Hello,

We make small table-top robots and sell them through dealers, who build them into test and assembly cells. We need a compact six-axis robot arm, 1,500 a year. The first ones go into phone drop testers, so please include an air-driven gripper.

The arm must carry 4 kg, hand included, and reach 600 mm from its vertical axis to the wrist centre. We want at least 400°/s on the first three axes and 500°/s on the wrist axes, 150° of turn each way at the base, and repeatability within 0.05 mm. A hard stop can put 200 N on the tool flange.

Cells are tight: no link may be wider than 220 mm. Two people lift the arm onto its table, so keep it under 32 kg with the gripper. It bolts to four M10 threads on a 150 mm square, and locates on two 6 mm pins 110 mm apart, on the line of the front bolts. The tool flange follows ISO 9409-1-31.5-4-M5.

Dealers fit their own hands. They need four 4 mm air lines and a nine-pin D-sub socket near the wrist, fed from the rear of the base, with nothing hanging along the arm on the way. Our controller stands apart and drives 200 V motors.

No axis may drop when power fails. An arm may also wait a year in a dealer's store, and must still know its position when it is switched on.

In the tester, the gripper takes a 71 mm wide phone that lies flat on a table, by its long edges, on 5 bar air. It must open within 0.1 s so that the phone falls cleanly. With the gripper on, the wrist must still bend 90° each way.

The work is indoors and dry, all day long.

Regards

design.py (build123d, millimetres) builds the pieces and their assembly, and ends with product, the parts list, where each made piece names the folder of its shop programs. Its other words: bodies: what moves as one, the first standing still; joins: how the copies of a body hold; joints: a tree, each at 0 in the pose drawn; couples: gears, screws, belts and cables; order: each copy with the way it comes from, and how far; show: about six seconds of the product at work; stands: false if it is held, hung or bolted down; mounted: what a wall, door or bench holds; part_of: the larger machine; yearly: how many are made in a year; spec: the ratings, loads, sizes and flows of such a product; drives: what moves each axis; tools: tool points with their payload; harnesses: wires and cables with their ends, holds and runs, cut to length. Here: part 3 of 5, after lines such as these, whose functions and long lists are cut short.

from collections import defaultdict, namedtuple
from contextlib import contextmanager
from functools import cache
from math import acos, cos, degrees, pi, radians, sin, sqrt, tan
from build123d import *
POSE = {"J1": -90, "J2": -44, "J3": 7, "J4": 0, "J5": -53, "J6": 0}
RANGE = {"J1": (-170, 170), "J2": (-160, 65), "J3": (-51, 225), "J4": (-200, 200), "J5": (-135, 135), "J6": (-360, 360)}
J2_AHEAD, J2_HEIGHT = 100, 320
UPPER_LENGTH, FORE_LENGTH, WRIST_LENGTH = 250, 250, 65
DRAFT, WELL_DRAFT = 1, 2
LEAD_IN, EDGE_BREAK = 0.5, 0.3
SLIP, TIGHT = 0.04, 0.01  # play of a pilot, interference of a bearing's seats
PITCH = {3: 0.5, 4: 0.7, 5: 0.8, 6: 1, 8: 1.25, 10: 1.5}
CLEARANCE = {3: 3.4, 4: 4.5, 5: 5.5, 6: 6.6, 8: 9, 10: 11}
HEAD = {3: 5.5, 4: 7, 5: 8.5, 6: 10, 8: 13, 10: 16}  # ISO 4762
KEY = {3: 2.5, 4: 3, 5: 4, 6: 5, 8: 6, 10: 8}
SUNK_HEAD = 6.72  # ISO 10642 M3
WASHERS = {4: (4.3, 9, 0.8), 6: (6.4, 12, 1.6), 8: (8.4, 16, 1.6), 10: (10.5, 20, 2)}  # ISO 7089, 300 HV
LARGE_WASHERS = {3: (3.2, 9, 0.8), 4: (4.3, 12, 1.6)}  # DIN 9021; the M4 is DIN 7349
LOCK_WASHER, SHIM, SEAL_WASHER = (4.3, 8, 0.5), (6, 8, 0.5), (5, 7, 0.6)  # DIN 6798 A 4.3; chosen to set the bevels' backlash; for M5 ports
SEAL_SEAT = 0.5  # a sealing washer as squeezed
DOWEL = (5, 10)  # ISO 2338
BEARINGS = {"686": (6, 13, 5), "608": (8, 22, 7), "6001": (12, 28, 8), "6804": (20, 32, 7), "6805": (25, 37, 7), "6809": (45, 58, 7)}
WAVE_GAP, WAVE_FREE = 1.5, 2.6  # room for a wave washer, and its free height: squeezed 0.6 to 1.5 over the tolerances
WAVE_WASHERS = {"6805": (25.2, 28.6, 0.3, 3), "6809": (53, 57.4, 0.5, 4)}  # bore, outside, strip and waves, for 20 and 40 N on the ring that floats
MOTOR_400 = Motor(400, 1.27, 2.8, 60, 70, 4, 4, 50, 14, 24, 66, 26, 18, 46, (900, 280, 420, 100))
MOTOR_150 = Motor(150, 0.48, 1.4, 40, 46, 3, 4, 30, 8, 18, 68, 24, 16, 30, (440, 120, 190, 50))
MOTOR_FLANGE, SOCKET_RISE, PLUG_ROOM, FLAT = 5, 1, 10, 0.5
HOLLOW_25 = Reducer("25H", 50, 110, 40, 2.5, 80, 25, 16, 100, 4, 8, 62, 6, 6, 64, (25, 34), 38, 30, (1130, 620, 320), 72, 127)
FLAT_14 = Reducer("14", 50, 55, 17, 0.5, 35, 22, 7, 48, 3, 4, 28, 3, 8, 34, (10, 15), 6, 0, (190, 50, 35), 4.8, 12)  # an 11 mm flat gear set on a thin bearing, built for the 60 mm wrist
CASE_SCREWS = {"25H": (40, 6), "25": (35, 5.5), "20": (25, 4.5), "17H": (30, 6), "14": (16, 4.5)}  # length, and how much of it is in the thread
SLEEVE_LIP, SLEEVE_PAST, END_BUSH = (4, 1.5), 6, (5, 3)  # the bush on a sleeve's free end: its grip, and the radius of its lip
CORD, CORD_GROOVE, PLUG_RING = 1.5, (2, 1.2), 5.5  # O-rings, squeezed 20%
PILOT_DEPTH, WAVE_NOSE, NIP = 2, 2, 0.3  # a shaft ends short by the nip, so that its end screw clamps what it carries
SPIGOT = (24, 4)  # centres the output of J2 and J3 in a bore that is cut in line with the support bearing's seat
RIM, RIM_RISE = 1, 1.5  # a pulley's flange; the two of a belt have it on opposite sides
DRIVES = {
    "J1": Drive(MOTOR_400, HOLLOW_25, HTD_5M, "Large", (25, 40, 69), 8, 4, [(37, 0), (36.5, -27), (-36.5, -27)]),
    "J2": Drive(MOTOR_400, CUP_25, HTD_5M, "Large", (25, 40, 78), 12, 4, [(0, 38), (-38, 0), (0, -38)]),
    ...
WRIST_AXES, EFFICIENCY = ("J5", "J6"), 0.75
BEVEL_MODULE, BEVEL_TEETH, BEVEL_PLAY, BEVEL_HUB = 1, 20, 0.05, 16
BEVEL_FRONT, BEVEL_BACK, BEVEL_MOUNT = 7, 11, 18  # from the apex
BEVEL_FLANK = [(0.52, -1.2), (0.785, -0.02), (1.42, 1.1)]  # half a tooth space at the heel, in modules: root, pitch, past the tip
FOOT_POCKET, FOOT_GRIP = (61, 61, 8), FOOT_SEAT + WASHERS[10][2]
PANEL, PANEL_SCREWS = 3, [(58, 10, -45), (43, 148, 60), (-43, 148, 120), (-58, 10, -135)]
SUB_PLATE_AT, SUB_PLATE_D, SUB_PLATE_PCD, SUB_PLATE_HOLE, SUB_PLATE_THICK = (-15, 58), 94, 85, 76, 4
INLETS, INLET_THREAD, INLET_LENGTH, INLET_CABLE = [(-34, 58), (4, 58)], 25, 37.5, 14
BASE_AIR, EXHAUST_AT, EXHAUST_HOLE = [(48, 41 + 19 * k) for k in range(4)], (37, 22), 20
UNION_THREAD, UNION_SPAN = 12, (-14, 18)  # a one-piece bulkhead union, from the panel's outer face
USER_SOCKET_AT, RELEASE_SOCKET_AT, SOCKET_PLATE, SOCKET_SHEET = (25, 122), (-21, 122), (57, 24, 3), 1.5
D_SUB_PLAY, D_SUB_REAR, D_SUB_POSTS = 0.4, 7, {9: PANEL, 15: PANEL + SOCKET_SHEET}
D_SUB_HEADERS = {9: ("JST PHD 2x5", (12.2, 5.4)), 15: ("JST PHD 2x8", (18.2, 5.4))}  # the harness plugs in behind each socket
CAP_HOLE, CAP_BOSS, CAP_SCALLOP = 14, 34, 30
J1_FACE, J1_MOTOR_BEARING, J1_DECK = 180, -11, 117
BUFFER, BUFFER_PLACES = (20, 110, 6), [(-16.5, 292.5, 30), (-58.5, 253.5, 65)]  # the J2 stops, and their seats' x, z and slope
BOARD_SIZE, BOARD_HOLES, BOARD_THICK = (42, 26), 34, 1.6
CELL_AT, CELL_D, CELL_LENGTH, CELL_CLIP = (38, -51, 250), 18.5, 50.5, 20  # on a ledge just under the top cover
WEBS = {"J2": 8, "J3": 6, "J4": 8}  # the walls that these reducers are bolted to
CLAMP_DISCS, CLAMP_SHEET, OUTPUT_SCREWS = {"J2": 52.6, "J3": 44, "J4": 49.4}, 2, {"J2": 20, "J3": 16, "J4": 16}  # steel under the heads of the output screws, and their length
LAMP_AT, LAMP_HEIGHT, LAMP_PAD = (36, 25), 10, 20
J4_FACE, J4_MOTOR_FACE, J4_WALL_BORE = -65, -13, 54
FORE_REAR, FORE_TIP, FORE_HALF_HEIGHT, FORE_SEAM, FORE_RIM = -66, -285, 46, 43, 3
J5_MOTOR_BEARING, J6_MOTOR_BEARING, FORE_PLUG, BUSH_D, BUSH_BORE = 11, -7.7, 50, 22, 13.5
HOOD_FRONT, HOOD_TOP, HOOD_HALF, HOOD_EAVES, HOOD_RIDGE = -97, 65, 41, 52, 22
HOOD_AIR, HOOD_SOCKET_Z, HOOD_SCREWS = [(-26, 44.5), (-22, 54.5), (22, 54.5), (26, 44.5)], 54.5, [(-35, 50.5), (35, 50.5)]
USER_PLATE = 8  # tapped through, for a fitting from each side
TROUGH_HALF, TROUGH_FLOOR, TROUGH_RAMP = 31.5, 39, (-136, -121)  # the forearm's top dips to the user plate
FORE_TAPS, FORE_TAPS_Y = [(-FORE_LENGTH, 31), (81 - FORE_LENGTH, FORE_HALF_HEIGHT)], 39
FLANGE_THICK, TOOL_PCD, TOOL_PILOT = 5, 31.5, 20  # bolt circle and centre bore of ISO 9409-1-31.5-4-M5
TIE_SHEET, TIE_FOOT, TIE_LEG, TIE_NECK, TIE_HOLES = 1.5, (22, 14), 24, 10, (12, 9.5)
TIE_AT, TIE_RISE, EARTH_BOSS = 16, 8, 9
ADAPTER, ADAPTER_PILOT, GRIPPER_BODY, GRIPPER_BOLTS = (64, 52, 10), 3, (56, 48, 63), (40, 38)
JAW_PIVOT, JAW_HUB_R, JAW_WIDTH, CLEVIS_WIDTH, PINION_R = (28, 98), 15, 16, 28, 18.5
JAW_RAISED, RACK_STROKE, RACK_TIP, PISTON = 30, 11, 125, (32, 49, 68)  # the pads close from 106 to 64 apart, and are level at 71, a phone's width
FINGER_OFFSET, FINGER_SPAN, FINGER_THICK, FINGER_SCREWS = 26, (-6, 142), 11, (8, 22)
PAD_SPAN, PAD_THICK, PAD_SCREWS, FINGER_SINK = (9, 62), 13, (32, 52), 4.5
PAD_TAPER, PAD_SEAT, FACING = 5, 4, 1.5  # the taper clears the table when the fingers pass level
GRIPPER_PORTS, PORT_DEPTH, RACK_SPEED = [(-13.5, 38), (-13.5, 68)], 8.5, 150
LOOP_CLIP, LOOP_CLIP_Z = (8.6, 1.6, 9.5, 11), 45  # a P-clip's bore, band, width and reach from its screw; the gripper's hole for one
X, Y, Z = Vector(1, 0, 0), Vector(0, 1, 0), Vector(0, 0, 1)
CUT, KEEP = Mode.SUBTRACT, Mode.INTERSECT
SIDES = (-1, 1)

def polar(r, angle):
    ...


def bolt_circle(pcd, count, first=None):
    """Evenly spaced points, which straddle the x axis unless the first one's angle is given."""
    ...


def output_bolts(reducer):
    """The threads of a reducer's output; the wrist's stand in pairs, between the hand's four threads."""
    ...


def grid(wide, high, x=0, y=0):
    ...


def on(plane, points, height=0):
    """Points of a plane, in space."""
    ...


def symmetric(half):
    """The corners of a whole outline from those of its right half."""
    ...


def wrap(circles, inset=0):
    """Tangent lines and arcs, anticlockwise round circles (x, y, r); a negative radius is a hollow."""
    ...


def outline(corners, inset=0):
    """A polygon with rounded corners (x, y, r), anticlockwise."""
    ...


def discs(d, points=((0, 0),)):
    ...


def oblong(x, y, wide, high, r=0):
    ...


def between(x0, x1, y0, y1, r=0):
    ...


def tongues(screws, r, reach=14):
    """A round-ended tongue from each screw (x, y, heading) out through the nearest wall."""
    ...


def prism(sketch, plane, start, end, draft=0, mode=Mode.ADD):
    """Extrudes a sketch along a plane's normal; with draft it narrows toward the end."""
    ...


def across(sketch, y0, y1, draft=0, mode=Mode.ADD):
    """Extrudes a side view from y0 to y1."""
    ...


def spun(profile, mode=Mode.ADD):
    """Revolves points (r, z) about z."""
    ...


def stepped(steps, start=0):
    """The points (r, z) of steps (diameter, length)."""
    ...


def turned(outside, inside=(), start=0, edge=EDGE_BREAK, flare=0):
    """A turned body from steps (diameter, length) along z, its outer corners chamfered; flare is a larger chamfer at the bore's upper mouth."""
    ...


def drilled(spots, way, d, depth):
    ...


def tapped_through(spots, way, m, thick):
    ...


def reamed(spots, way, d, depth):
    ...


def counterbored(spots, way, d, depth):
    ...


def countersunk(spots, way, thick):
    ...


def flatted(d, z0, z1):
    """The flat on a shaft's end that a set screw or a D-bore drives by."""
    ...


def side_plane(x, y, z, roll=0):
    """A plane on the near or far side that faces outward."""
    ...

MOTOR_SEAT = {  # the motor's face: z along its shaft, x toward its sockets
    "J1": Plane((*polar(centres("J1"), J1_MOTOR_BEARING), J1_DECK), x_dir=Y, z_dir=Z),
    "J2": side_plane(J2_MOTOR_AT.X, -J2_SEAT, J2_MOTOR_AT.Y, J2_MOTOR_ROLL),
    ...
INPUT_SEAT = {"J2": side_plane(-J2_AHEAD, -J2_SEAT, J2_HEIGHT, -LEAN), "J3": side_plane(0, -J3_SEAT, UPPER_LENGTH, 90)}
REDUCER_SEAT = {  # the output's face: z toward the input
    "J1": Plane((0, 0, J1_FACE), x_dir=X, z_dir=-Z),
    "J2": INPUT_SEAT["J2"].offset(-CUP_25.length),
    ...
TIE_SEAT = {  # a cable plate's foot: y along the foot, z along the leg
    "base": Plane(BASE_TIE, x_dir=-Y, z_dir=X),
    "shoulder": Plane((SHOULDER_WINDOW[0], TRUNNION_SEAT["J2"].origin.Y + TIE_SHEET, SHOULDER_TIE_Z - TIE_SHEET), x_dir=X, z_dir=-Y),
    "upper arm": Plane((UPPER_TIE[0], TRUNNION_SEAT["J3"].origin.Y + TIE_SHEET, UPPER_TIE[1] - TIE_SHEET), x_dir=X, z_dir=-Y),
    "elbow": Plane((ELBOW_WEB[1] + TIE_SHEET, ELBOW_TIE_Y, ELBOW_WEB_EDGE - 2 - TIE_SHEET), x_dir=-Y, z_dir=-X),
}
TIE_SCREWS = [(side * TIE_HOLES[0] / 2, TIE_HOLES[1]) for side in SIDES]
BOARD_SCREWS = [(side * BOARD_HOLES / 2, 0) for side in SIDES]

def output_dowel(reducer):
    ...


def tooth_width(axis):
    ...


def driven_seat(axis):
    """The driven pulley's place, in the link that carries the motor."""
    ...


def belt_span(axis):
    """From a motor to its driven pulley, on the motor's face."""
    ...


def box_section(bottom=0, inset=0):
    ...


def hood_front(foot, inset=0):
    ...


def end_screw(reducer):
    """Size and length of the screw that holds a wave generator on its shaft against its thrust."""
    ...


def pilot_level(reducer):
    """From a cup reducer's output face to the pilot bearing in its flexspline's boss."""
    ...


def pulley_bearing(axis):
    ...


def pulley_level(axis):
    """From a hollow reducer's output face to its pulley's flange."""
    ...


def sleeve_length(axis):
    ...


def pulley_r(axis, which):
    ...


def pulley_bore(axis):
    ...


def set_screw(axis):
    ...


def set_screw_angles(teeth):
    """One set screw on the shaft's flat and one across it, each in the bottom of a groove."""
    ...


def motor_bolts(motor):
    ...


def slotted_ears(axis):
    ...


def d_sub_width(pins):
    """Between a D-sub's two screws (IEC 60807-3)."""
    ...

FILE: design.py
def d_sub_pins(pins):
    return [(1.385 * (k - (pins - 1) / 2), 1.42 * (-1) ** k) for row in (0, 1) for k in range(row, pins, 2)]


def d_sub_screws(pins, x=0, y=0):
    return [(x + side * d_sub_width(pins) / 2, y) for side in SIDES]


def d_sub_shell(pins, grown=0):
    """The rear body of a D-sub by IEC 60807-3: 19.3 or 27.6 by 10.7, with flanks of 10 degrees."""
    x, y, r = (d_sub_width(pins) - 10.7) / 2, 2.85, 2.5
    return wrap([(x - 1, -y, r), (x, y, r), (-x, y, r), (1 - x, -y, r)], -grown)


def d_sub_opening(pins, x, y, thick=PANEL):
    prism(Pos(x, y) * d_sub_shell(pins, D_SUB_PLAY), Plane.XY, 0, thick, mode=CUT)
    tapped_through(on(Plane.XY, d_sub_screws(pins, x, y), thick), Z, 3, thick)


def make_socket_plate():
    with BuildPart() as plate:
        prism(oblong(0, 0, *SOCKET_PLATE) - d_sub_shell(15, D_SUB_PLAY) - wrap([(*p, CLEARANCE[3] / 2) for p in d_sub_screws(15)]), Plane.XY, 0, SOCKET_SHEET)
    return plate.part


SUB_PLATE_SCREWS = bolt_circle(SUB_PLATE_PCD, 4, 60)
EARTH_HOLES = [(11.5 * k, -25) for k in range(-2, 3)]


def make_connector_plate():
    with BuildPart() as plate:
        with BuildSketch():
            add(box_section(0.5, 0.5))
            for d, points in ((CLEARANCE[4], PANEL_SCREWS), (SUB_PLATE_HOLE, [SUB_PLATE_AT]), (UNION_THREAD + 0.4, BASE_AIR), (EXHAUST_HOLE, [EXHAUST_AT])):
                add(discs(d, points), mode=CUT)
        extrude(amount=PANEL)
        d_sub_opening(9, *USER_SOCKET_AT)
        d_sub_opening(15, *RELEASE_SOCKET_AT)
        tapped_through(on(Plane((*SUB_PLATE_AT, PANEL)), SUB_PLATE_SCREWS), Z, 3, PANEL)
    return plate.part


def make_sub_plate():
    with BuildPart() as plate:
        with BuildSketch():
            Circle(SUB_PLATE_D / 2)
            add(discs(CLEARANCE[3], SUB_PLATE_SCREWS), mode=CUT)
            add(discs(INLET_THREAD + 0.4, [(y - SUB_PLATE_AT[0], z - SUB_PLATE_AT[1]) for y, z in INLETS]), mode=CUT)
        extrude(amount=SUB_PLATE_THICK)
        tapped_through(on(Plane.XY, EARTH_HOLES, SUB_PLATE_THICK), Z, 4, SUB_PLATE_THICK)
    return plate.part

def user_plate_outline():
    half, ledge = TROUGH_HALF - 0.5, FORE_HALF_HEIGHT + 1
    return hood_front([(half, TROUGH_FLOOR + 0.5, 1), (half, ledge, 2), (HOOD_HALF, ledge, 1)])


def make_user_plate():
    with BuildPart() as plate:
        prism(user_plate_outline(), Plane.XY, 0, USER_PLATE)
        drilled(on(Plane.XY, HOOD_SCREWS, USER_PLATE), Z, CLEARANCE[3], USER_PLATE + 0.5)
        tapped_through(on(Plane.XY, HOOD_AIR, USER_PLATE), Z, 5, USER_PLATE)
        d_sub_opening(9, 0, HOOD_SOCKET_Z, USER_PLATE)
    return plate.part


def tie_waist(at):
    return tongues([(side * (TIE_NECK / 2 + 3), at, 90 - 90 * side) for side in SIDES], 3)


def make_cable_plate():
    """An angle whose waisted leg takes the harness's tie."""
    wide, long = TIE_FOOT
    t = TIE_SHEET
    with BuildPart() as plate:
        prism(outline([(0, 0, 2 * t), (long, 0, 0), (long, t, 0), (t, t, t), (t, TIE_LEG, 0), (0, TIE_LEG, 0)]), Plane.YZ, -wide / 2, wide / 2)
        across(tie_waist(TIE_AT), 0, t, mode=CUT)
        prism(discs(CLEARANCE[3], TIE_SCREWS), Plane.XY, 0, t, mode=CUT)
    return plate.part


def make_board():
    """The bare board of the battery and gyro circuits."""
    with BuildPart() as board:
        with BuildSketch():
            Rectangle(*BOARD_SIZE)
            add(discs(3.2, BOARD_SCREWS), mode=CUT)
        extrude(amount=BOARD_THICK)
    return board.part


# ================================================================ the hand's made pieces
def make_hand_adapter():
    thick = ADAPTER[2]
    bolts = on(Plane.XY, bolt_circle(TOOL_PCD, 4), thick)
    with BuildPart() as adapter:
        prism(oblong(0, 0, *ADAPTER[:2], 2), Plane.XY, 0, thick)
        prism(discs(TOOL_PILOT - SLIP), Plane.XY, -ADAPTER_PILOT, 0)
        chamfer(adapter.edges().group_by(Axis.Z)[0], EDGE_BREAK)
        drilled(bolts, Z, CLEARANCE[5], thick + 0.5)
        counterbored(bolts, Z, HEAD[5] + 1, 6.5)
        reamed([(-TOOL_PCD / 2, 0, thick)], Z, DOWEL[0], thick + 0.5)
        tapped_through(on(Plane.XY, grid(*GRIPPER_BOLTS), thick), Z, 4, thick)
    return adapter.part


def finger_bolts(bolts, thick, sink):
    spots = [(x, 0, thick) for x in bolts]
    drilled(spots, Z, CLEARANCE[4], thick + 0.5)
    counterbored(spots, Z, HEAD[4] + 1, sink)


def make_finger_bar():
    with BuildPart() as bar:
        prism(between(*FINGER_SPAN, -JAW_WIDTH / 2, JAW_WIDTH / 2, 2), Plane.XY, 0, FINGER_THICK)
        finger_bolts(FINGER_SCREWS, FINGER_THICK, FINGER_SINK)
        tapped_through([(x, 0, FINGER_THICK) for x in PAD_SCREWS], Z, 4, FINGER_THICK)
    return bar.part


def pad_side():
    start, end = PAD_SPAN
    return outline([(start, 0, 0), (end, 0, 0), (end, PAD_THICK - (end - start) * tan(radians(PAD_TAPER)), 2), (start, PAD_THICK, 0)])


def make_finger_pad():
    """Its inner end, faced with rubber, takes a phone that lies flat by the long edge, with 55 N at 5 bar."""
    with BuildPart() as pad:
        across(pad_side(), -JAW_WIDTH / 2, JAW_WIDTH / 2)
        finger_bolts(PAD_SCREWS, PAD_THICK, PAD_THICK - PAD_SEAT)
    return pad.part


# ================================================================ bought: servo motors
def ring(outside, inside, z0, z1, mode=Mode.ADD):
    spun([(inside / 2, z0), (outside / 2, z0), (outside / 2, z1), (inside / 2, z1)], mode)


def motor_sockets(motor):
    """For power, brake and encoder: the part that carries the socket, its plug, its mouth (x along the pins) and the size of its hollow."""
    back = -motor.stator - motor.brake
    power = ("Mini-Fit 2x2", (10, 10, 9.5)) if 3 * motor.amps > 5 else ("Micro-Fit 1x4", (13.3, 4.3, 6.5))  # latched, 600 V, 9 and 5 A
    plugs = {"stator": power, "brake": ("JST PH 2", (6.2, 4.9, 5)), "encoder": ("JST PH 7", (16.2, 4.9, 5))}
    if motor is MOTOR_150:
        return {use: ("encoder", plug, Plane((0, 7 * (1 - k), back - motor.encoder), x_dir=X, z_dir=-Z), size) for k, (use, (plug, size)) in enumerate(plugs.items())}
    levels = (8 - motor.stator, -motor.stator - 9, back - 8)
    return {use: (use, plug, Plane((motor.frame / 2 + SOCKET_RISE, 0, z), x_dir=Y, z_dir=X), size) for z, (use, (plug, size)) in zip(levels, plugs.items())}


def motor_socket(motor, part):
    for carrier, _, mouth, (wide, high, deep) in motor_sockets(motor).values():
        if carrier == part:
            prism(oblong(0, 0, wide + 2, high + 2), mouth, 0, -10)
            prism(oblong(0, 0, wide, high), mouth, 0, -deep, mode=CUT)


def make_motor_stator(motor):
    with BuildPart() as stator:
        prism(oblong(0, 0, motor.frame, motor.frame, motor.m + 1), Plane.XY, 0, -motor.stator)
        prism(tongues([(*polar(motor.pcd / 2, a), a) for a in (45, 135, 225, 315)], HEAD[motor.m] / 2 + 0.5), Plane.XY, -MOTOR_FLANGE, -motor.stator, mode=CUT)
        prism(discs(CLEARANCE[motor.m], motor_bolts(motor)), Plane.XY, 0, -MOTOR_FLANGE, mode=CUT)
        ring(motor.pilot, 0, 0, 2.5)
        ring(motor.shaft + 0.1, 0, -motor.stator, 2.5, CUT)
        ring(motor.frame / 2 + 1, 0, 7.9 - motor.stator, -7.9, CUT)
        motor_socket(motor, "stator")
    return stator.part


def make_motor_rotor(motor):
    """Shaft and magnets, with the brake's disc and the encoder's."""
    d, wheel = motor.shaft, motor.cap - 12
    with BuildPart() as rotor:
        turned([(wheel, 1), (d, motor.brake), (motor.frame - 12, 2), (d, 11), (motor.frame / 2, motor.stator - 16), (d, 8 + motor.shaft_length)], start=-motor.stator - motor.brake - 6)
        flatted(d, 3.5, motor.shaft_length)
    return rotor.part


def make_motor_brake(motor):
    with BuildPart() as brake:
        ring(motor.frame - 2, motor.shaft + 1, -motor.stator - motor.brake, -motor.stator)
        ring(motor.frame - 10, 0, -motor.stator - 5.2, -motor.stator - 2.8, CUT)
        motor_socket(motor, "brake")
    return brake.part


def make_motor_encoder(motor):
    top = -motor.stator - motor.brake
    with BuildPart() as encoder:
        ring(motor.cap, 0, top - motor.encoder, top)
        motor_socket(motor, "encoder")
        ring(motor.cap - 9, 0, top - 8, top, CUT)
    return encoder.part


# ================================================================ bought: strain wave reducers, mitre gears and belts
def roller_race(reducer, play):
    """The line between the two rings of the crossed-roller bearing."""
    r, middle, rise = reducer.out_d / 2 + play, (reducer.nose + reducer.race) / 2, reducer.race / 5
    return [(r, middle - rise), (r + rise, middle), (r, middle + rise), (r, reducer.race)]


def seal_r(reducer):
    return (reducer.case_pcd - reducer.case_m) / 2 - 2


def case_seat(reducer):
    """The case's face that is bolted down and the way that it looks; the J1 reducer hangs by its output side."""
    return (reducer.nose, -1) if reducer is HOLLOW_25 else (reducer.length, 1)


def case_screw_level(reducer):
    (face, way), (length, engaged) = case_seat(reducer), CASE_SCREWS[reducer.name]
    return face - way * (length - engaged)


def make_circular_spline(reducer):
    r, (low, high), length = reducer.cup / 2, reducer.wave, reducer.length
    room, outside = max(r + 1, reducer.out_d / 2 + 1), (reducer.d - SLIP) / 2
    face, way = case_seat(reducer)
    bolts = bolt_circle(reducer.case_pcd, reducer.case_n)
    if reducer.hollow:
        mouth = [(r + 0.05, high + 0.1), (reducer.shaft / 2 + 0.05, high + 0.1), (reducer.shaft / 2 + 0.05, length)]
    else:
        mouth = [(r + 0.05, length)] if reducer is FLAT_14 else [(r + 0.05, high), (r + 2, high), (r + 2, length)]
    with BuildPart() as case:
        inside = [(reducer.out_d / 2 + 0.04, reducer.nose), *roller_race(reducer, 0.04), (room, reducer.race), (room, low), (r + 0.05, low), *mouth]
        spun([(outside, reducer.nose), (outside, length - LEAD_IN), (outside - LEAD_IN, length), *reversed(inside)])
        prism(discs(CLEARANCE[reducer.case_m], bolts), Plane.XY, 0, length, mode=CUT)
        prism(discs(HEAD[reducer.case_m] + 0.5, bolts), Plane.XY, case_screw_level(reducer), face - way * length, mode=CUT)
        ring(2 * seal_r(reducer) + CORD_GROOVE[0], 2 * seal_r(reducer) - CORD_GROOVE[0], *sorted((face, face - way * CORD_GROOVE[1])), CUT)
    return case.part


def output_thread(reducer):
    return min(reducer.race, 2 * reducer.out_m + 1)


def make_flexspline(reducer):
    """The thin cup with the output flange."""
    r, top = reducer.cup / 2, reducer.wave[1]
    foot = reducer.race + (0.2 if reducer.cup > reducer.out_d else 0)
    with BuildPart() as cup:
        spun([(reducer.bore / 2, 0), (reducer.out_d / 2 - SLIP / 2, 0), *roller_race(reducer, -SLIP / 2)[:-1], (reducer.out_d / 2 - SLIP / 2, foot), (r, foot), (r, top), (r - 0.5, top), (r - 0.5, foot + 0.5), (reducer.bore / 2, foot + 0.5)])
        prism(discs(reducer.out_m, output_bolts(reducer)), Plane.XY, 0, output_thread(reducer), mode=CUT)
        if reducer.hollow:
            ring(reducer.bore + SLEEVE_LIP[0], 0, 0, SLEEVE_LIP[1], CUT)
        elif not reducer.bore:
            (_, outside, width), level = BEARINGS["608"], pilot_level(reducer)
            ring(outside + 6, 0, foot, level + width)
            ring(outside + SLIP / 2, 0, level - width, top, CUT)
            turned([(SPIGOT[0] - SLIP / 2, SPIGOT[1] + 1)], start=-SPIGOT[1], edge=LEAD_IN)
        if reducer is not FLAT_14:
            prism(discs(DOWEL[0] + SLIP / 2, output_dowel(reducer)), Plane.XY, 0, DOWEL[1] / 2, mode=CUT)
    return cup.part


def make_wave_generator(axis):
    reducer = DRIVES[axis].reducer
    with BuildPart() as wave:
        ring(reducer.cup - 1.1, reducer.hollow, *reducer.wave)
        if reducer.hollow:
            end = pulley_level(axis) + tooth_width(axis)
            ring(reducer.shaft, reducer.hollow, reducer.wave[1], end)
            ring(reducer.shaft + 4, reducer.hollow, reducer.length + 0.1, pulley_level(axis) - RIM)
            flatted(reducer.shaft, pulley_level(axis), end)
        else:
            if axis in INPUT_SEAT:
                ring(reducer.shaft + 2, 0, reducer.wave[0] - WAVE_NOSE, reducer.wave[0])
            prism(discs(reducer.shaft) & between(-20, reducer.shaft / 2 - FLAT + 0.02, -20, 20), Plane.XY, 0, reducer.length, mode=CUT)
    return wave.part


def bevel_point(across_tooth, height, share):
    """A point of the tooth space on +x; the first two are in modules at the heel, share is its part of the cone distance."""
    r, rise = BEVEL_MODULE * BEVEL_TEETH / 2, height * BEVEL_MODULE / sqrt(2)
    play = BEVEL_PLAY / 2 * (1 if across_tooth > 0 else -1)
    return Vector(r + rise, across_tooth * BEVEL_MODULE + play, r - rise) * share


GEAR_SCREW_LEVEL = (BEVEL_BACK + BEVEL_MOUNT) / 2


def make_mitre_gear():
    """The apex is the origin."""
    r, bore = BEVEL_MODULE * BEVEL_TEETH / 2, FLAT_14.shaft / 2
    tip = (r + BEVEL_MODULE / sqrt(2), r - BEVEL_MODULE / sqrt(2))
    with BuildPart() as gear:
        spun([(bore, BEVEL_FRONT), (BEVEL_FRONT * tip[0] / tip[1], BEVEL_FRONT), tip, (2 * r - BEVEL_BACK, BEVEL_BACK), *stepped([(BEVEL_HUB, BEVEL_MOUNT - BEVEL_BACK)], BEVEL_BACK), (bore, BEVEL_MOUNT)])
        sections = []
        for share in (0.55, 1.05):
            left, right = ([bevel_point(side * w, h, share) for w, h in BEVEL_FLANK] for side in SIDES)
            with BuildLine() as section:
                ThreePointArc(*left)
                Line(left[-1], right[-1])
                ThreePointArc(*reversed(right))
                Line(right[0], left[0])
            sections.append(section.wire())
        with PolarLocations(0, BEVEL_TEETH):
            add(Solid.make_loft(sections, ruled=True), mode=CUT)
        for angle in set_screw_angles(BEVEL_TEETH):
            prism(discs(3), Plane((0, 0, GEAR_SCREW_LEVEL), z_dir=polar(1, angle)), 0, BEVEL_HUB, mode=CUT)
    return gear.part


def make_belt(axis):
    belt, (x, y, _) = DRIVES[axis].belt, belt_span(axis)
    wheels = [(0, 0, pulley_r(axis, 0)), (x, y, pulley_r(axis, 1))]
    with BuildPart() as band:
        prism(wrap(wheels, -belt.back) - wrap(wheels, -0.02), Plane.XY, 0.5, 0.5 + belt.width)
    return band.part


# ================================================================ bought: standard parts
def hexagon(flats, z0, z1, mode=Mode.ADD):
    with BuildSketch() as sketch:
        RegularPolygon(flats / 2, 6, major_radius=False)
    prism(sketch.sketch, Plane.XY, z0, z1, mode=mode)


def shank(m, length):
    tip = min(0.12 * m, 0.6)
    return [(0, -length), (m / 2 - tip, -length), (m / 2, tip - length)]


def make_screw(m, length):
    with BuildPart() as screw:
        spun([*shank(m, length), (m / 2, 0), (HEAD[m] / 2, 0), (HEAD[m] / 2, 0.9 * m), (HEAD[m] / 2 - 0.1 * m, m), (0, m)])
        hexagon(KEY[m], 0.45 * m, m, CUT)
    return screw.part


def make_countersunk_screw(length):
    with BuildPart() as screw:
        spun([*shank(3, length), (1.5, 1.5 - SUNK_HEAD / 2), (SUNK_HEAD / 2, 0), (0, 0)])
        hexagon(2, -1.3, 0, CUT)
    return screw.part


def make_set_screw(m, length):
    with BuildPart() as screw:
        spun([*shank(m, length), (m / 2, 0), (0, 0)])
        hexagon(m / 2, -0.4 * length, 0, CUT)
    return screw.part


def make_ring(inside, outside, thick):
    with BuildPart() as piece:
        ring(outside, inside, 0, thick)
    return piece.part


def make_wave_washer(size):
    """At its free height, about the middle of its room."""
    inside, outside, strip, waves = WAVE_WASHERS[size]
    angles = [45 * k / waves for k in range(8 * waves)]
    levels = [(WAVE_GAP - strip + (WAVE_FREE - strip) * cos(radians(waves * angle))) / 2 for angle in angles]
    edges = [Edge.make_spline([Vector(*polar(d / 2, angle), z) for angle, z in zip(angles, levels)], periodic=True, parameters=[*angles, 360]) for d in (inside, outside)]
    with BuildPart() as washer:
        add(Solid.extrude(Face.make_surface_from_curves(*edges), Z * strip))
    return washer.part


def make_bearing_ring(size, which):
    bore, outside, width = BEARINGS[size]
    track = bore + 0.32 * (outside - bore)
    small, large = (bore, track) if which == "inner" else (track + 0.06, outside)
    with BuildPart() as race:
        turned([(large, width)], [(small, width)], edge=0.2)
        r, rise = (large if which == "inner" else small) / 2, width / 10
        spun([(r, width / 2 - rise), (r + rise, width / 2), (r, width / 2 + rise)], Mode.ADD if which == "inner" else CUT)
    return race.part


def make_o_ring(reducer):
    with BuildPart() as seal:
        Torus(seal_r(reducer), CORD / 2)
    return seal.part


def make_plug_o_ring():
    with BuildPart() as seal:
        Torus((PLUG_RING + CORD) / 2, CORD / 2)
    return seal.part


def make_blanking_plug(hole, grip):
    with BuildPart() as plug:
        turned([(hole + 0.2, grip), (hole + 4, 1)], start=-grip)
        ring(hole - 3, 0, -grip, 0, CUT)
    return plug.part


def make_exhaust_cap():
    with BuildPart() as cap:
        add(make_blanking_plug(EXHAUST_HOLE, 5))
        ring(EXHAUST_HOLE - 3, EXHAUST_HOLE / 2, 1, 3)
    return cap.part


def make_cable_bush():
    with BuildPart() as bush:
        turned([(BUSH_D + 0.3, 6), (BUSH_D + 4, 2)], [(BUSH_BORE, 8)], -6, LEAD_IN)
    return bush.part


def make_end_bush(axis):
    """Keeps the harness off the edge of a sleeve, whose end is the origin."""
    d, (grip, lip) = DRIVES[axis].reducer.bore, END_BUSH
    with BuildPart() as bush:
        ring(d + 2 * lip, d - 4, -grip, lip + 0.5)
        fillet(bush.edges().filter_by(GeomType.CIRCLE).group_by(Axis.Z)[-1].sort_by(SortBy.RADIUS)[0], lip)
        spun([(0, 0), (0, -grip), (d / 2 + LEAD_IN, -grip), (d / 2 - 0.06, LEAD_IN - grip), (d / 2 - 0.06, 0)], CUT)
    return bush.part


def make_buffer():
    with BuildPart() as strip:
        prism(oblong(0, 0, *BUFFER[:2], 2), Plane.XY, 0, BUFFER[2])
    return strip.part


def make_pad_facing():
    with BuildPart() as facing:
        prism(between(-JAW_WIDTH / 2, JAW_WIDTH / 2, 0, PAD_THICK), Plane.YZ, -FACING, 0)
    return facing.part


def make_loop_clip():
    """The screw is the origin; the bundle runs along y."""
    bore, band, wide, reach = LOOP_CLIP
    eye = [(reach, bore / 2 + band)]
    with BuildPart() as clip:
        across(discs(bore + 2 * band, eye) + between(-wide / 2, reach, 0, 2 * band) - discs(bore, eye), -wide / 2, wide / 2)
        ring(CLEARANCE[4], 0, 0, 2 * band, CUT)
    return clip.part


def make_heat_sheet():
    with BuildPart() as sheet:
        prism(between(-18, 18, 4 - MOTOR_400.stator, -12), Plane.YZ, -MOTOR_400.frame / 2, -MOTOR_400.frame / 2 - 2.3)
    return sheet.part


# ================================================================ bought: sockets, fittings, lamp and battery
def make_cable_inlet():
    with BuildPart() as inlet:
        spun([(0, -12), (INLET_THREAD / 2, -12), (INLET_THREAD / 2, 0), (15, 0), (15, 16), (16, 16), (16, INLET_LENGTH), (0, INLET_LENGTH)])
        fillet(inlet.edges().group_by(Axis.Z)[-1], 5)
        hexagon(32, 0, 6)
        hexagon(33, 16, INLET_LENGTH - 7)
        ring(19, 0, INLET_LENGTH - 8, INLET_LENGTH, CUT)
        ring(19, 0, -12, INLET_LENGTH - 20, CUT)
        ring(INLET_CABLE, 0, 0, INLET_LENGTH, CUT)  # the seal, drawn down on its cable
    return inlet.part


def make_lock_nut(m, flats):
    with BuildPart() as nut:
        hexagon(flats, 0, 4)
        ring(m, 0, 0, 4, CUT)
    return nut.part


FITTING = (8, 14, 3.5)  # diameter, length and stud of a round M5 push-in fitting for 4 mm tube, driven by a 2.5 key through its mouth
NIPPLE = (7, 3, 8)  # a barbed M5 nipple with the same stud: across and height of its hexagon, and its length


def make_air_fitting():
    d, length, stud = FITTING
    with BuildPart() as fitting:
        turned([(5, stud), (d, length - 2), (d - 2, 1), (d - 0.4, 1)], [(2.5, stud + length - 12), (4, 12)], -stud)
        hexagon(2.6, 0, length - 12, CUT)
    return fitting.part


def make_air_union():
    inner, outer = UNION_SPAN
    with BuildPart() as union:
        turned([(UNION_THREAD, -inner), (11, outer)], start=inner)
        hexagon(14, 0, 7)
        spun([(0, inner), *stepped([(4, 12), (3, outer - inner - 24), (4, 12)], inner), (0, outer)], CUT)
    return union.part


def make_air_nipple():
    (flats, high, length), stud = NIPPLE, FITTING[2]
    with BuildPart() as nipple:
        spun([*shank(5, stud), (2.5, 0), (1.5, 0), (1.5, length - 2.5), (1.9, length - 2.5), (1.3, length), (0, length)])
        hexagon(flats, 0, high)
        ring(2, 0, -stud, length, CUT)
    return nipple.part


def make_d_sub_socket(pins):
    wide = d_sub_width(pins)
    with BuildPart() as socket:
        prism(oblong(0, 0, wide + 5.8, 12.5, 1), Plane.XY, 0, 1)
        prism(d_sub_shell(pins, -1.4), Plane.XY, 1, 6)
        prism(d_sub_shell(pins), Plane.XY, -D_SUB_REAR, 0)
        prism(oblong(0, 0, *D_SUB_HEADERS[pins][1]), Plane.XY, -D_SUB_REAR, -2, mode=CUT)
        prism(discs(5, d_sub_screws(pins)), Plane.XY, 1, 6)
        prism(discs(3, d_sub_screws(pins)), Plane.XY, -D_SUB_POSTS[pins], 0)
        prism(discs(3, d_sub_screws(pins)), Plane.XY, 1.5, 6, mode=CUT)
        prism(discs(1.1, d_sub_pins(pins)), Plane.XY, 2, 6, mode=CUT)
    return socket.part


D_SUB_HOODS = {9: (32, 36), 15: (40, 52)}  # the lengths of a plug's hood and thumb screws


def make_d_sub_plug(pins):
    half, (length, thumbs) = d_sub_width(pins) / 2 + 3, D_SUB_HOODS[pins]
    with BuildPart() as plug:
        across(outline(symmetric([(half, 0, 0), (half, 16, 1), (half - 7, 18, 1), (half - 8, length, 2)])), -7, 7)
        prism(discs(3, d_sub_screws(pins)), Plane.XY, -3.5, 0)
        prism(discs(5, d_sub_screws(pins)), Plane.XY, 10, thumbs)
    return plug.part


def make_lamp_holder():
    with BuildPart() as holder:
        turned([(8, 7), (13, 6)], start=-7)
        ring(8, 0, 2, 6, CUT)
    return holder.part


def make_lamp_lens():
    with BuildPart() as lens:
        ring(10, 0, 6, LAMP_HEIGHT + 2)
        fillet(lens.edges().group_by(Axis.Z)[-1], 4.5)
        ring(8, 0, 2.5, 6)  # screws into its holder
    return lens.part


CELL_AXIS, CELL_START, CRADLE_START, CLIP_FOOT = (7, CELL_D / 2 + 4), 1.5, 4.5, 2  # from the clip's screw


def make_battery():
    with BuildPart() as cell:
        across(discs(CELL_D, [CELL_AXIS]), CELL_START, CELL_START + CELL_LENGTH)
    return cell.part


def make_battery_clip():
    (x, z), ends = CELL_AXIS, (CRADLE_START, CRADLE_START + CELL_CLIP)
    with BuildPart() as clip:
        across(discs(CELL_D + 2, [CELL_AXIS]) + between(-4.5, x + 3, 0, CLIP_FOOT) + between(x - 3, x + 3, 0, 2 * CLIP_FOOT), *ends)
        across(discs(CELL_D - 0.2, [CELL_AXIS]) + oblong(x, z + 10, 2 * CELL_D, 12), *ends, mode=CUT)
        across(between(-4.5, 4.5, 0, CLIP_FOOT), -5.5, CRADLE_START)
        countersunk([(0, 0, CLIP_FOOT)], Z, CLIP_FOOT)
    return clip.part


# ================================================================ bought: the gripper, in the flange's frame
JAW_PIN, RACK_PLAY = 10, 0.1
JAW_STROKE = round(degrees(RACK_STROKE / PINION_R), 1)
RACK = (2 * (JAW_PIVOT[0] - PINION_R - RACK_PLAY), JAW_WIDTH - 2)
CLIP_SEAT = {
    "forearm": Plane((FORE_TAPS[1][0], -FORE_TAPS_Y, FORE_TAPS[1][1] + (FORE_SEAM - FORE_TAPS_Y) * tan(radians(DRAFT))), x_dir=-Y.rotate(Axis.Z, 15).rotate(Axis.X, DRAFT), z_dir=Z.rotate(Axis.X, DRAFT)),
    "flange": Plane((-GRIPPER_BODY[0] / 2, 0, LOOP_CLIP_Z), x_dir=Z.rotate(Axis.X, -45), z_dir=-X),
}


def make_gripper_body():
    (wide, deep, long), top = GRIPPER_BODY, ADAPTER[2]
    x, z = JAW_PIVOT
    pivots = [(side * x, z) for side in SIDES]
    with BuildPart() as body:
        prism(oblong(0, 0, wide, deep, 2), Plane.XY, top, top + long)
        for side in SIDES:
            cheek = wrap([(-21, top + long - 3, 5), (21, top + long - 3, 5), (x, z, JAW_HUB_R), (0, z - 8, -10), (-x, z, JAW_HUB_R)])
            across(cheek, side * (JAW_WIDTH / 2 + 0.05), side * CLEVIS_WIDTH / 2)
            across(discs(21, pivots) - discs(17, pivots), side * (CLEVIS_WIDTH / 2 - 0.6), side * CLEVIS_WIDTH / 2, mode=CUT)
        across(discs(JAW_PIN + 0.06, pivots), -deep, deep, mode=CUT)
        prism(discs(4, grid(12, deep - 2)), Plane.XY, top, top + long, mode=CUT)  # grooves for switches
        prism(discs(CLEARANCE[4], grid(*GRIPPER_BOLTS)), Plane.XY, top, top + long, mode=CUT)
        ring(PISTON[0] + 0.1, 0, PISTON[1] - RACK_STROKE, PISTON[2], CUT)
        prism(oblong(0, 0, RACK[0] + 0.1, RACK[1] + 0.1), Plane.XY, PISTON[2], top + long, mode=CUT)
        across(discs(5, GRIPPER_PORTS), -deep / 2, PORT_DEPTH - deep / 2, mode=CUT)
        across(discs(2.5, GRIPPER_PORTS), -deep / 2, 0, mode=CUT)  # the air ways to the two ends of the cylinder
        prism(discs(4), CLIP_SEAT["flange"], 0, -PORT_DEPTH, mode=CUT)
    return body.part


def make_gripper_rack():
    with BuildPart() as rack:
        ring(PISTON[0], 0, *PISTON[1:])
        prism(oblong(0, 0, *RACK), Plane.XY, PISTON[2], RACK_TIP)
    return rack.part


def make_gripper_jaw():
    """A pinion with its lever: x runs along the finger, z toward it."""
    with BuildPart() as jaw:
        across(discs(2 * PINION_R), 1 - JAW_WIDTH / 2, JAW_WIDTH / 2 - 1)
        across(wrap([(0, 0, 12), (24, FINGER_OFFSET - 12, 4), (24, FINGER_OFFSET - 4, 4), (2, FINGER_OFFSET - 4, 4)]), -JAW_WIDTH / 2, JAW_WIDTH / 2)
        across(discs(JAW_PIN), -CLEVIS_WIDTH / 2, CLEVIS_WIDTH / 2)
        prism(discs(4, [(x, 0) for x in FINGER_SCREWS[:2]]), Plane.XY, FINGER_OFFSET - 10, FINGER_OFFSET, mode=CUT)
    return jaw.part


LINK = {"base": Rot(Z=-POSE["J1"])}
LINK["shoulder"] = LINK["base"] * Rot(Z=POSE["J1"])
LINK["upper arm"] = LINK["shoulder"] * Pos(-J2_AHEAD, 0, J2_HEIGHT) * Rot(Y=POSE["J2"])
LINK["elbow"] = LINK["upper arm"] * Pos(0, 0, UPPER_LENGTH) * Rot(Y=POSE["J3"])
LINK["forearm"] = LINK["elbow"] * Rot(X=-POSE["J4"])
LINK["wrist"] = LINK["forearm"] * Pos(-FORE_LENGTH, 0, 0) * Rot(Y=POSE["J5"])
LINK["flange"] = LINK["wrist"] * Plane((-WRIST_LENGTH, 0, 0), x_dir=Z, z_dir=-X).location * Rot(Z=POSE["J6"])
CHAIN = dict(zip(POSE, zip(list(LINK), list(LINK)[1:])))  # each axis's carrying and carried link
MOTOR_LINK = {axis: "forearm" if axis == "J6" else links[0] for axis, links in CHAIN.items()}
FLIP = Rot(X=180)
JAWS = [LINK["flange"] * Rot(Z=turn) * Pos(JAW_PIVOT[0], 0, JAW_PIVOT[1]) * Rot(Y=JAW_RAISED) for turn in (0, 180)]


def seat(link, plane):
    return LINK[link] * plane.location


def spot(place, *point):
    return [round(v, 3) for v in (place * Pos(*point or (0, 0, 0))).position]


def heading(place, way=Z):
    return [round(v, 6) for v in (place * Pos(way)).position - place.position]


# ================================================================ parts list
PIECES = {}
WHITE = "#e6e8e4 paint"


def made(material, finish, *names):
    for name in names:
        PIECES[name] = {"folder": name.lower().replace(" ", "_").replace("-", "_"), "material": material, "finish": finish}


def bought(name, sold_as, finish, material, grams, **more):
    PIECES[name] = {"bought": sold_as, "finish": finish, "material": material, "grams": grams, **more}


def thread(male, d, start, end, pitch=None):
    return {"male": male, "d": d, "pitch": pitch or PITCH[d], "from": list(start), "to": list(end)}


made("aluminium A356", WHITE, "Base", "Shoulder", "Upper arm", "Elbow", "Forearm")
made("aluminium A356", "nickel", "Wrist housing")
made("ABS V0", "#e6e8e4 plastic", "Shoulder cover", "Upper arm cover", "Shoulder top cover", "Head cover", "Elbow bottom cover", "Near forearm cover", "Far forearm cover")
made("steel C45", "nickel", "J1 ring", "J1 disc")
made("steel C45", "blackened steel", "Trunnion", "J2 input housing", "J3 input housing", "J5 input housing", "J6 input housing", "Pinion housing", "Input shaft", "J3 input shaft", "J5 input shaft", "Bevel shaft", "Pinion shaft")
made("stainless steel 303", "stainless steel", "Tool flange", "J1 sleeve", "J4 sleeve", "Grease plug")
made("aluminium 6061-T6", "aluminium", *(f"{axis} pulley" for axis in DRIVES), *(f"{drive.pulley} motor pulley" for drive in DRIVES.values()), "Pulley flange", "Hand adapter", "Finger bar", "Finger pad")
made("mild steel S235", "zinc steel", *(f"{axis} motor plate" for axis in DRIVES), *(f"{axis} clamp disc" for axis in CLAMP_DISCS))
made("steel DC01", "zinc steel", "Bottom cover", "Connector plate", "Sub-plate", "Socket plate", "Cable plate")
made("aluminium 5052-H32", "aluminium", "User plate")
made("FR4", "green", "Battery board", "Gyro board")

MOTOR_PARTS = {"stator": "black paint", "rotor": "steel", "brake": "dark grey paint", "encoder": "black plastic"}
REDUCER_PARTS = ("Circular spline", "Flexspline", "Wave generator")
for axis, drive in DRIVES.items():
    motor, reducer, belt = drive.motor, drive.reducer, drive.belt
    for (part, finish), grams in zip(MOTOR_PARTS.items(), motor.grams):
        bought(f"Motor {motor.watts} W {part}", f"AC servo motor 200 V {motor.watts} W, {motor.frame} mm frame, with 24 V spring-applied brake and 17-bit absolute encoder", finish, "steel", grams)
    for part, grams in zip(REDUCER_PARTS, reducer.grams):
        bought(f"{part} {reducer.name}", f"strain wave reducer unit size {reducer.name}, {reducer.ratio}:1, {reducer.mean} N m mean and {reducer.peak} peak, with crossed-roller output bearing", "steel", "steel", grams)
    PIECES[f"Flexspline {reducer.name}"]["threads"] = [thread(False, reducer.out_m, (x, y, 0), (x, y, output_thread(reducer))) for x, y in output_bolts(reducer)]
    PIECES[f"O-ring {reducer.name}"] = {"bought": f"ORING {2 * seal_r(reducer) - CORD:g}x{CORD}", "material": "rubber NBR"}
    bought(f"{axis} belt", f"timing belt {belt.name}, {drive.teeth[2] * belt.pitch:g} x {belt.width}", "black rubber", "rubber CR", round(drive.teeth[2] * belt.pitch**2 * belt.width / 1200))
for size in BEARINGS:  # all with two rubber seals, which close the grease rooms
    for which in ("inner", "outer"):
        PIECES[f"Bearing {size} {which} ring"] = {"bought": f"BEARING {size}"}
for which, grams in (("inner", 15), ("outer", 25)):
    bought(f"Bearing 6809 {which} ring", "ball bearing 6809-2RS, 45 x 58 x 7", "steel", "steel", grams)
for size, (inside, outside, strip, waves) in WAVE_WASHERS.items():
    bought(f"Wave washer {size}", f"bearing preload wave spring {inside} x {outside} x {strip}, {waves} waves, {WAVE_FREE} free", "blackened steel", "spring steel", round((outside**2 - inside**2) * strip / 160, 1), flexible=True)
for pins in (9, 15):
    posts = d_sub_screws(pins)
    bought(f"D-sub {pins} socket", f"D-sub {pins} panel socket with jack posts and a rear pin header", "nickel", "steel", 9, threads=[thread(male, 3, (*p, z0), (*p, z1)) for p in posts for male, z0, z1 in ((True, 0, -D_SUB_POSTS[pins]), (False, 6, 1.5))])
for name, sold_as, pins in (("Hand plug", "D-sub 9 plug with metal hood", 9), ("Shorting plug", "D-sub 15 shorting plug of the brake release socket, pins 1 to 6 bridged to 9 to 14", 15)):
    bought(name, sold_as, "nickel", "zinc", 30, threads=[thread(True, 3, (*p, 0), (*p, -3.5)) for p in d_sub_screws(pins)])
bought("Air fitting M5", "round push-in fitting M5 with inner hexagon, for 4 mm tube", "nickel", "brass", 3, threads=[thread(True, 5, (0, 0, 0), (0, 0, -FITTING[2]))])
bought("Sealing washer", "sealing washer for an M5 air port, nitrile on a steel core", "black rubber", "rubber NBR", 0.1)
bought("Air union", "one-piece push-in bulkhead union M12 x 1 for 4 mm tube", "nickel", "brass", 16, threads=[thread(True, UNION_THREAD, (0, 0, 0), (0, 0, UNION_SPAN[0]), 1)])
bought("Union nut", "lock nut M12 x 1", "nickel", "brass", 2, threads=[thread(False, UNION_THREAD, (0, 0, 0), (0, 0, 4), 1)])
bought("Air nipple", "barbed nipple M5 for 4 x 2.5 tube", "nickel", "brass", 2, threads=[thread(True, 5, (0, 0, 0), (0, 0, -FITTING[2]))])
bought("Cable inlet", "EMC cable gland M25 x 1.5 for 11 to 17 mm, with a spring that grips the braid all round", "nickel", "brass", 85, threads=[thread(True, INLET_THREAD, (0, 0, 0), (0, 0, -12), 1.5)])
bought("Inlet nut", "lock nut M25 x 1.5", "nickel", "brass", 8, threads=[thread(False, INLET_THREAD, (0, 0, 0), (0, 0, 4), 1.5)])
bought("Lamp holder", "LED pilot lamp 24 V 20 mA, M8", "dark grey plastic", "brass", 5, threads=[thread(True, 8, (0, 0, 0), (0, 0, -7)), thread(False, 8, (0, 0, 6), (0, 0, 2), 0.5)])
bought("Lamp lens", "LED pilot lamp 24 V 20 mA, M8", "#d9552b plastic", "PC", 1, threads=[thread(True, 8, (0, 0, 6), (0, 0, 2.5), 0.5)])
bought("Battery", "lithium battery unit ER18505 3.6 V 4 Ah with leads", "#5a3d8a plastic", "steel", 30)  # 15 months unpowered, 20 in one-shift use
bought("Battery clip", f"screw-on clip for an {CELL_D} mm cell", "black plastic", "PA6", 2, flexible=True)
bought("Blanking plug", f"blanking plug for a {CAP_HOLE} mm hole", "#d8dad6 plastic", "TPE", 1)
bought("Exhaust cap", f"blanking plug for a {EXHAUST_HOLE} mm hole", "#d8dad6 plastic", "TPE", 2)
bought("Forearm plug", f"blanking plug for a {FORE_PLUG} mm hole", "#e6e8e4 plastic", "TPE", 3)
bought("Cable bush", f"slit cable grommet {BUSH_BORE} x {BUSH_D}", "black rubber", "rubber NBR", 3)
for axis in ("J1", "J4"):
    bought(f"{axis} end bush", f"push-on end bush for {DRIVES[axis].reducer.bore} mm steel conduit", "black plastic", "PA6", 2)
bought("Buffer", "urethane buffer strip {} x {} x {}, 90 Shore A".format(*BUFFER), "#d8dad6 plastic", "TPU", 16)
bought("Pad facing", f"self-adhesive nitrile pad {JAW_WIDTH} x {PAD_THICK} x {FACING}", "grey rubber", "rubber NBR", 0.4)
bought("Loop clip", "nylon P-clip for a 9 mm bundle, M4", "black plastic", "PA6", 1)
bought("Heat sheet", "thermal gap pad 36 x 50", "grey rubber", "silicone", 10)
for m, grams in ((3, 0.4), (4, 0.8)):
    bought(f"Large washer M{m}", "large washer {} x {} x {}".format(*LARGE_WASHERS[m]), "zinc steel", "steel", grams)
for m in WASHERS:
    PIECES[f"Washer M{m}"] = {"bought": f"ISO7089 M{m}"}
PIECES["Plug O-ring"] = {"bought": f"ORING {PLUG_RING}x{CORD}", "material": "rubber NBR"}
gear_threads = [thread(False, 3, (*polar(BEVEL_HUB / 2, angle), GEAR_SCREW_LEVEL), (*polar(FLAT_14.shaft / 2, angle), GEAR_SCREW_LEVEL)) for angle in set_screw_angles(BEVEL_TEETH)]
bought("Mitre gear", f"mitre gear module {BEVEL_MODULE}, {BEVEL_TEETH} teeth, {FLAT_14.shaft} H7 bore, case-hardened and lapped in pairs", "blackened steel", "case-hardening steel 16MnCr5", 15, threads=gear_threads)

bought("Lock washer", "serrated lock washer DIN 6798 A 4.3", "zinc steel", "spring steel", 0.2)
bought("Shim", "shim ring {} x {} x {}".format(*SHIM), "steel", "steel", 0.1)
PIECES["Dowel"] = {"bought": "ISO2338 {}x{}".format(*DOWEL)}
bought("Foot bolt", "M10 socket cap bolt, drawn down to the shelf's face", "zinc steel", "steel", 28, hosted=True, threads=[thread(True, 10, (0, 0, 0), (0, 0, -FOOT_GRIP))])


# ================================================================ assembly, step by step
PLACES, BODIES, JOINS, JOINTS, COUPLES, MOTORS = defaultdict(list), defaultdict(list), [], [], [], {}
ORDER, PLACE_OF, EARTH_SCREWS = [], {}, {}
BENCHES = [ORDER]
CLEAR = 300  # travel that brings any piece clear of the arm


def copy(piece, body, place):
    PLACES[piece].append(place)
    name = f"{piece}-{len(PLACES[piece])}"
    BODIES[body].append(name)
    PLACE_OF[name] = place
    return name


def put(names, place=None, way=Z, **how):
    """One step: the copies come in from `way`, given in the axes of `place`."""
    BENCHES[-1].append({"put": list(names), **({"from": heading(place, way), "travel": CLEAR} if place and BENCHES[-1] and not how else how)})


def fit(piece, body, place, way=Z, **how):
    put([name := copy(piece, body, place)], place, way, **how)
    return name


def fit_all(piece, body, place, points, z=0, way=Z):
    """Copies that stand on the points of a plane, looking `way` (up or down)."""
    put(names := [copy(piece, body, place * Pos(p[0], p[1], z) * (Rot() if way == Z else FLIP)) for p in points], place, way)
    return names


def screws(m, length, body, place, points, z=0, way=Z, kind=("Screw", "ISO4762")):
    piece = f"{kind[0]} M{m}x{length}"
    PIECES[piece] = {"bought": f"{kind[1]} M{m}x{length}", "finish": "zinc steel"}
    return fit_all(piece, body, place, points, z, way)


def washered_screws(m, length, body, place, points, z, way=Z):
    fit_all(f"Washer M{m}", body, place, points, z, way)
    screws(m, length, body, place, points, z + way.Z * WASHERS[m][2], way)


COUNTERSUNK, GRUB = ("Countersunk screw", "ISO10642"), ("Set screw", "ISO4026")  # set screws, end screws and stops go in with threadlocker; cap screws are class 10.9


@contextmanager
def bench(group, place, way, **how):
    """A unit that is built aside and then comes in from `way`."""
    BENCHES.append([])
    yield
    steps = BENCHES.pop()
    BENCHES[-1].append({"group": group, "steps": steps})
    put([f"@{group}"], place, way, **how)


def bearing(size, place, inner_body, outer_body, way):
    rings = [copy(f"Bearing {size} {which} ring", body, place) for which, body in (("inner", inner_body), ("outer", outer_body))]
    put(rings, place, way)
    return rings


def pressed(piece, *others):
    JOINS.extend([other, piece, "press"] for other in others)


def bonded(piece, *others):
    """Round seats, held by retaining compound."""
    JOINS.extend([other, piece, "glue"] for other in others)


def hinge(name, on_body, moves, place, way=Z, **more):
    JOINTS.append({"name": name, "type": "hinge", "on": on_body, "moves": moves, "at": spot(place), "axis": heading(place, way), **more})


def fit_set_screws(axis, body, place, shaft_d, teeth):
    m, length = set_screw(axis)
    for angle, flat in zip(set_screw_angles(teeth), (FLAT, 0)):
        screws(m, length, body, place * Rot(Z=angle) * Rot(Y=90), [(0, 0)], shaft_d / 2 - flat + length, kind=GRUB)


def fit_pulley(axis, which, body, place, way):
    drive = DRIVES[axis]
    wheel = fit(f"{axis} pulley" if which else f"{drive.pulley} motor pulley", body, place, way)
    fit_set_screws(axis, body, place * Pos(0, 0, tooth_width(axis) / 2), pulley_bore(axis) if which else drive.motor.shaft, drive.teeth[which])
    return wheel


def fit_mitre_gear(body, apex):
    fit("Shim", body, apex * Pos(0, 0, BEVEL_MOUNT), -Z)
    gear = fit("Mitre gear", body, apex, -Z)
    fit_set_screws("J6", body, apex * Pos(0, 0, GEAR_SCREW_LEVEL), FLAT_14.shaft, BEVEL_TEETH)
    return gear


def fit_wrist_shaft(housing, shaft, link, body, place, near, far, shift=Pos(), way=-Z):
    """A housing, a bearing from each end (their outer faces at z = near and far), and the shaft from `way`."""
    case = fit(housing, link, place)
    rings = [bearing("686", place * Pos(0, 0, z), body, link, side) for z, side in ((near, -Z), (far - BEARINGS["686"][2], Z))]
    bonded(fit(shaft, body, place * shift, way), *(inner for inner, _ in rings))
    pressed(case, *(outer for _, outer in rings))


def fit_seal(reducer, body, place, way):
    face, looks = case_seat(reducer)
    fit(f"O-ring {reducer.name}", body, place * Pos(0, 0, face - looks * CORD_GROOVE[1] / 2), way)


def fit_end_screw(axis, place, way=-Z):
    reducer, body = DRIVES[axis].reducer, f"{axis} input"
    (m, length), face = end_screw(reducer), pilot_level(reducer) if axis in INPUT_SEAT else reducer.wave[way == Z]
    fit_all(f"Large washer M{m}", body, place, [(0, 0)], face, way)
    screws(m, length, body, place, [(0, 0)], face + way.Z * LARGE_WASHERS[m][2], way)


def fit_reducer(axis, place, way):
    """The circular spline is on the carrying link, except at J5, where it turns with the wrist."""
    reducer, (link, carried) = DRIVES[axis].reducer, CHAIN[axis]
    reversed_, body = axis == "J5", f"{axis} input"
    case = copy(f"Circular spline {reducer.name}", carried if reversed_ else link, place)
    turned_back = place * Rot(Z=-POSE[axis] * reversed_)
    cup = copy(f"Flexspline {reducer.name}", link if reversed_ else carried, turned_back if reversed_ else seat(carried, output_plane(axis)))
    wave = copy(f"Wave generator {reducer.name}", body, turned_back)
    if axis in INPUT_SEAT:  # the wave generator and the pilot bearing are screwed to their shaft first
        put([wave], place, way)
        bearing("608", place * Pos(0, 0, pilot_level(reducer)), body, carried, way)
        fit_end_screw(axis, place)
    put([case, cup] + [wave] * (axis not in INPUT_SEAT), place, way)
    joint = next(j for j in JOINTS if j["name"] == axis)
    JOINTS.append({"name": body, "type": "hinge", "on": link, "moves": body, "at": spot(place, 0, 0, reducer.wave[1]), "axis": joint["axis"]})
    COUPLES.append({"follows": body, "drive": axis, "ratio": reducer.ratio + 1 if reversed_ else -reducer.ratio, "between": [wave, case if reversed_ else cup], "unit": True})
    return cup


def output_plane(axis):
    """A reducer's output face, in the link that it carries."""
    face = REDUCER_SEAT[axis]
    if axis == "J6":
        return Plane((0, 0, -FLANGE_THICK), x_dir=X, z_dir=-Z)
    return side_plane(0, face.origin.Y, 0) if axis in INPUT_SEAT else face


def bolt_case(reducer, body, place):
    screws(reducer.case_m, CASE_SCREWS[reducer.name][0], body, place, bolt_circle(reducer.case_pcd, reducer.case_n), case_screw_level(reducer), Z * -case_seat(reducer)[1])


def fit_output_dowel(axis, cup):
    link = CHAIN[axis][1]
    bonded(cup, *fit_all("Dowel", link, seat(link, output_plane(axis)), output_dowel(DRIVES[axis].reducer), DOWEL[1] / 2, -Z))


def bolt_output(axis, length, grip):
    reducer, link = DRIVES[axis].reducer, CHAIN[axis][1]
    screws(reducer.out_m, length, link, seat(link, output_plane(axis)), bolt_circle(reducer.out_pcd, reducer.out_n), -grip, -Z)


def clamp_output(axis):
    link = CHAIN[axis][1]
    fit(f"{axis} clamp disc", link, seat(link, output_plane(axis)) * Pos(0, 0, -WEBS[axis] - CLAMP_SHEET), -Z)
    bolt_output(axis, OUTPUT_SCREWS[axis], WEBS[axis] + CLAMP_SHEET)


def fit_hollow_input(axis, place, cup):
    """The cable sleeve of J1 or J4, and the pulley that runs round it."""
    (link, carried), body = CHAIN[axis], f"{axis} input"
    sleeve = fit(f"{axis} sleeve", carried, place, -Z)
    at = seat(link, driven_seat(axis))
    wheel = fit_pulley(axis, 1, body, at, Z)
    inner, outer = bearing(pulley_bearing(axis), at * Pos(0, 0, tooth_width(axis) + 1), carried, body, Z)
    bonded(sleeve, cup, inner)
    pressed(wheel, outer)  # shrunk in with retaining compound; the bearing has C3 play
    pressed(sleeve, fit(f"{axis} end bush", carried, place * Pos(0, 0, sleeve_length(axis))))


def fit_motor(axis, way=Z):
    drive, link, body = DRIVES[axis], MOTOR_LINK[axis], f"{axis} rotor"
    motor, place = drive.motor, seat(link, MOTOR_SEAT[axis])
    with bench(f"{axis} motor unit", place, way):
        parts = MOTORS[axis] = {part: copy(f"Motor {motor.watts} W {part}", body if part == "rotor" else link, place) for part in MOTOR_PARTS}
        put(parts.values())
        fit(f"{axis} motor plate", link, place)
        screws(motor.m, 2 * motor.m + 2, link, place, motor_bolts(motor), -MOTOR_FLANGE, -Z)
        parts["pulley"] = fit_pulley(axis, 0, body, place * Pos(0, 0, drive.gap), Z)
        if axis in WRIST_AXES:
            bonded(parts["pulley"], fit("Pulley flange", body, place * Pos(0, 0, drive.gap + tooth_width(axis))))
        if axis == "J1":
            JOINS.append([fit("Heat sheet", link, place, -X), parts["stator"], "glue"])
    face, out, length = (0, -Z, 16) if axis == "J4" else (drive.plate, Z, 10)
    washered_screws(4, length, link, place, slotted_ears(axis), face, out)
    hinge(body, link, body, place)


def fit_belt(axis, driver=None):
    link = MOTOR_LINK[axis]
    belt = fit(f"{axis} belt", link, seat(link, MOTOR_SEAT[axis]) * Pos(0, 0, DRIVES[axis].gap), in_place="wound")  # endless, and looped over its pulleys while the plate is slack
    COUPLES.append({"follows": f"{axis} rotor", "drive": driver or f"{axis} input", "between": [MOTORS[axis]["pulley"], f"{axis} pulley-1"], "belt": belt})


def fit_cable_plate(link):
    place, (z, way) = seat(link, TIE_SEAT[link]), (TIE_SHEET, Z) if link == "base" else (0, -Z)
    round_the_boss = {"path": [heading(place, Z * 25), heading(place, Y * -30), heading(place, Z * CLEAR)]} if link == "base" else {}
    fit("Cable plate", link, place, way, **round_the_boss)
    screws(3, 6, link, place, TIE_SCREWS, z, way)


def fit_board(piece, link, plane):
    fit(piece, link, seat(link, plane))
    screws(3, 6, link, seat(link, plane), BOARD_SCREWS, BOARD_THICK)


def fit_air_fittings(body, place, points, z):
    fit_all("Sealing washer", body, place, points, z)
    fit_all("Air fitting M5", body, place, points, z + SEAL_SEAT)


def fit_earth_screws(link, place, points, length, way=Z):
    """Each takes one ring terminal, on bare or plated metal."""
    fit_all("Lock washer", link, place, points, 0, way)
    return screws(4, length, link, place, points, way.Z * LOCK_WASHER[2], way, ("Earth screw", "ISO4762"))


def build_axes():
    for axis, way in zip(CHAIN, (Z, Y, Y, -X, Y, Z)):
        link, carried = CHAIN[axis]
        at = {"J1": Pos(0, 0, J1_FACE), "J4": Pos(J4_FACE, 0, 0), "J6": Pos(0, 0, -FLANGE_THICK)}.get(axis, Pos())
        hinge(axis, link, carried, LINK[carried] * at, way, range=[limit - POSE[axis] for limit in RANGE[axis]])
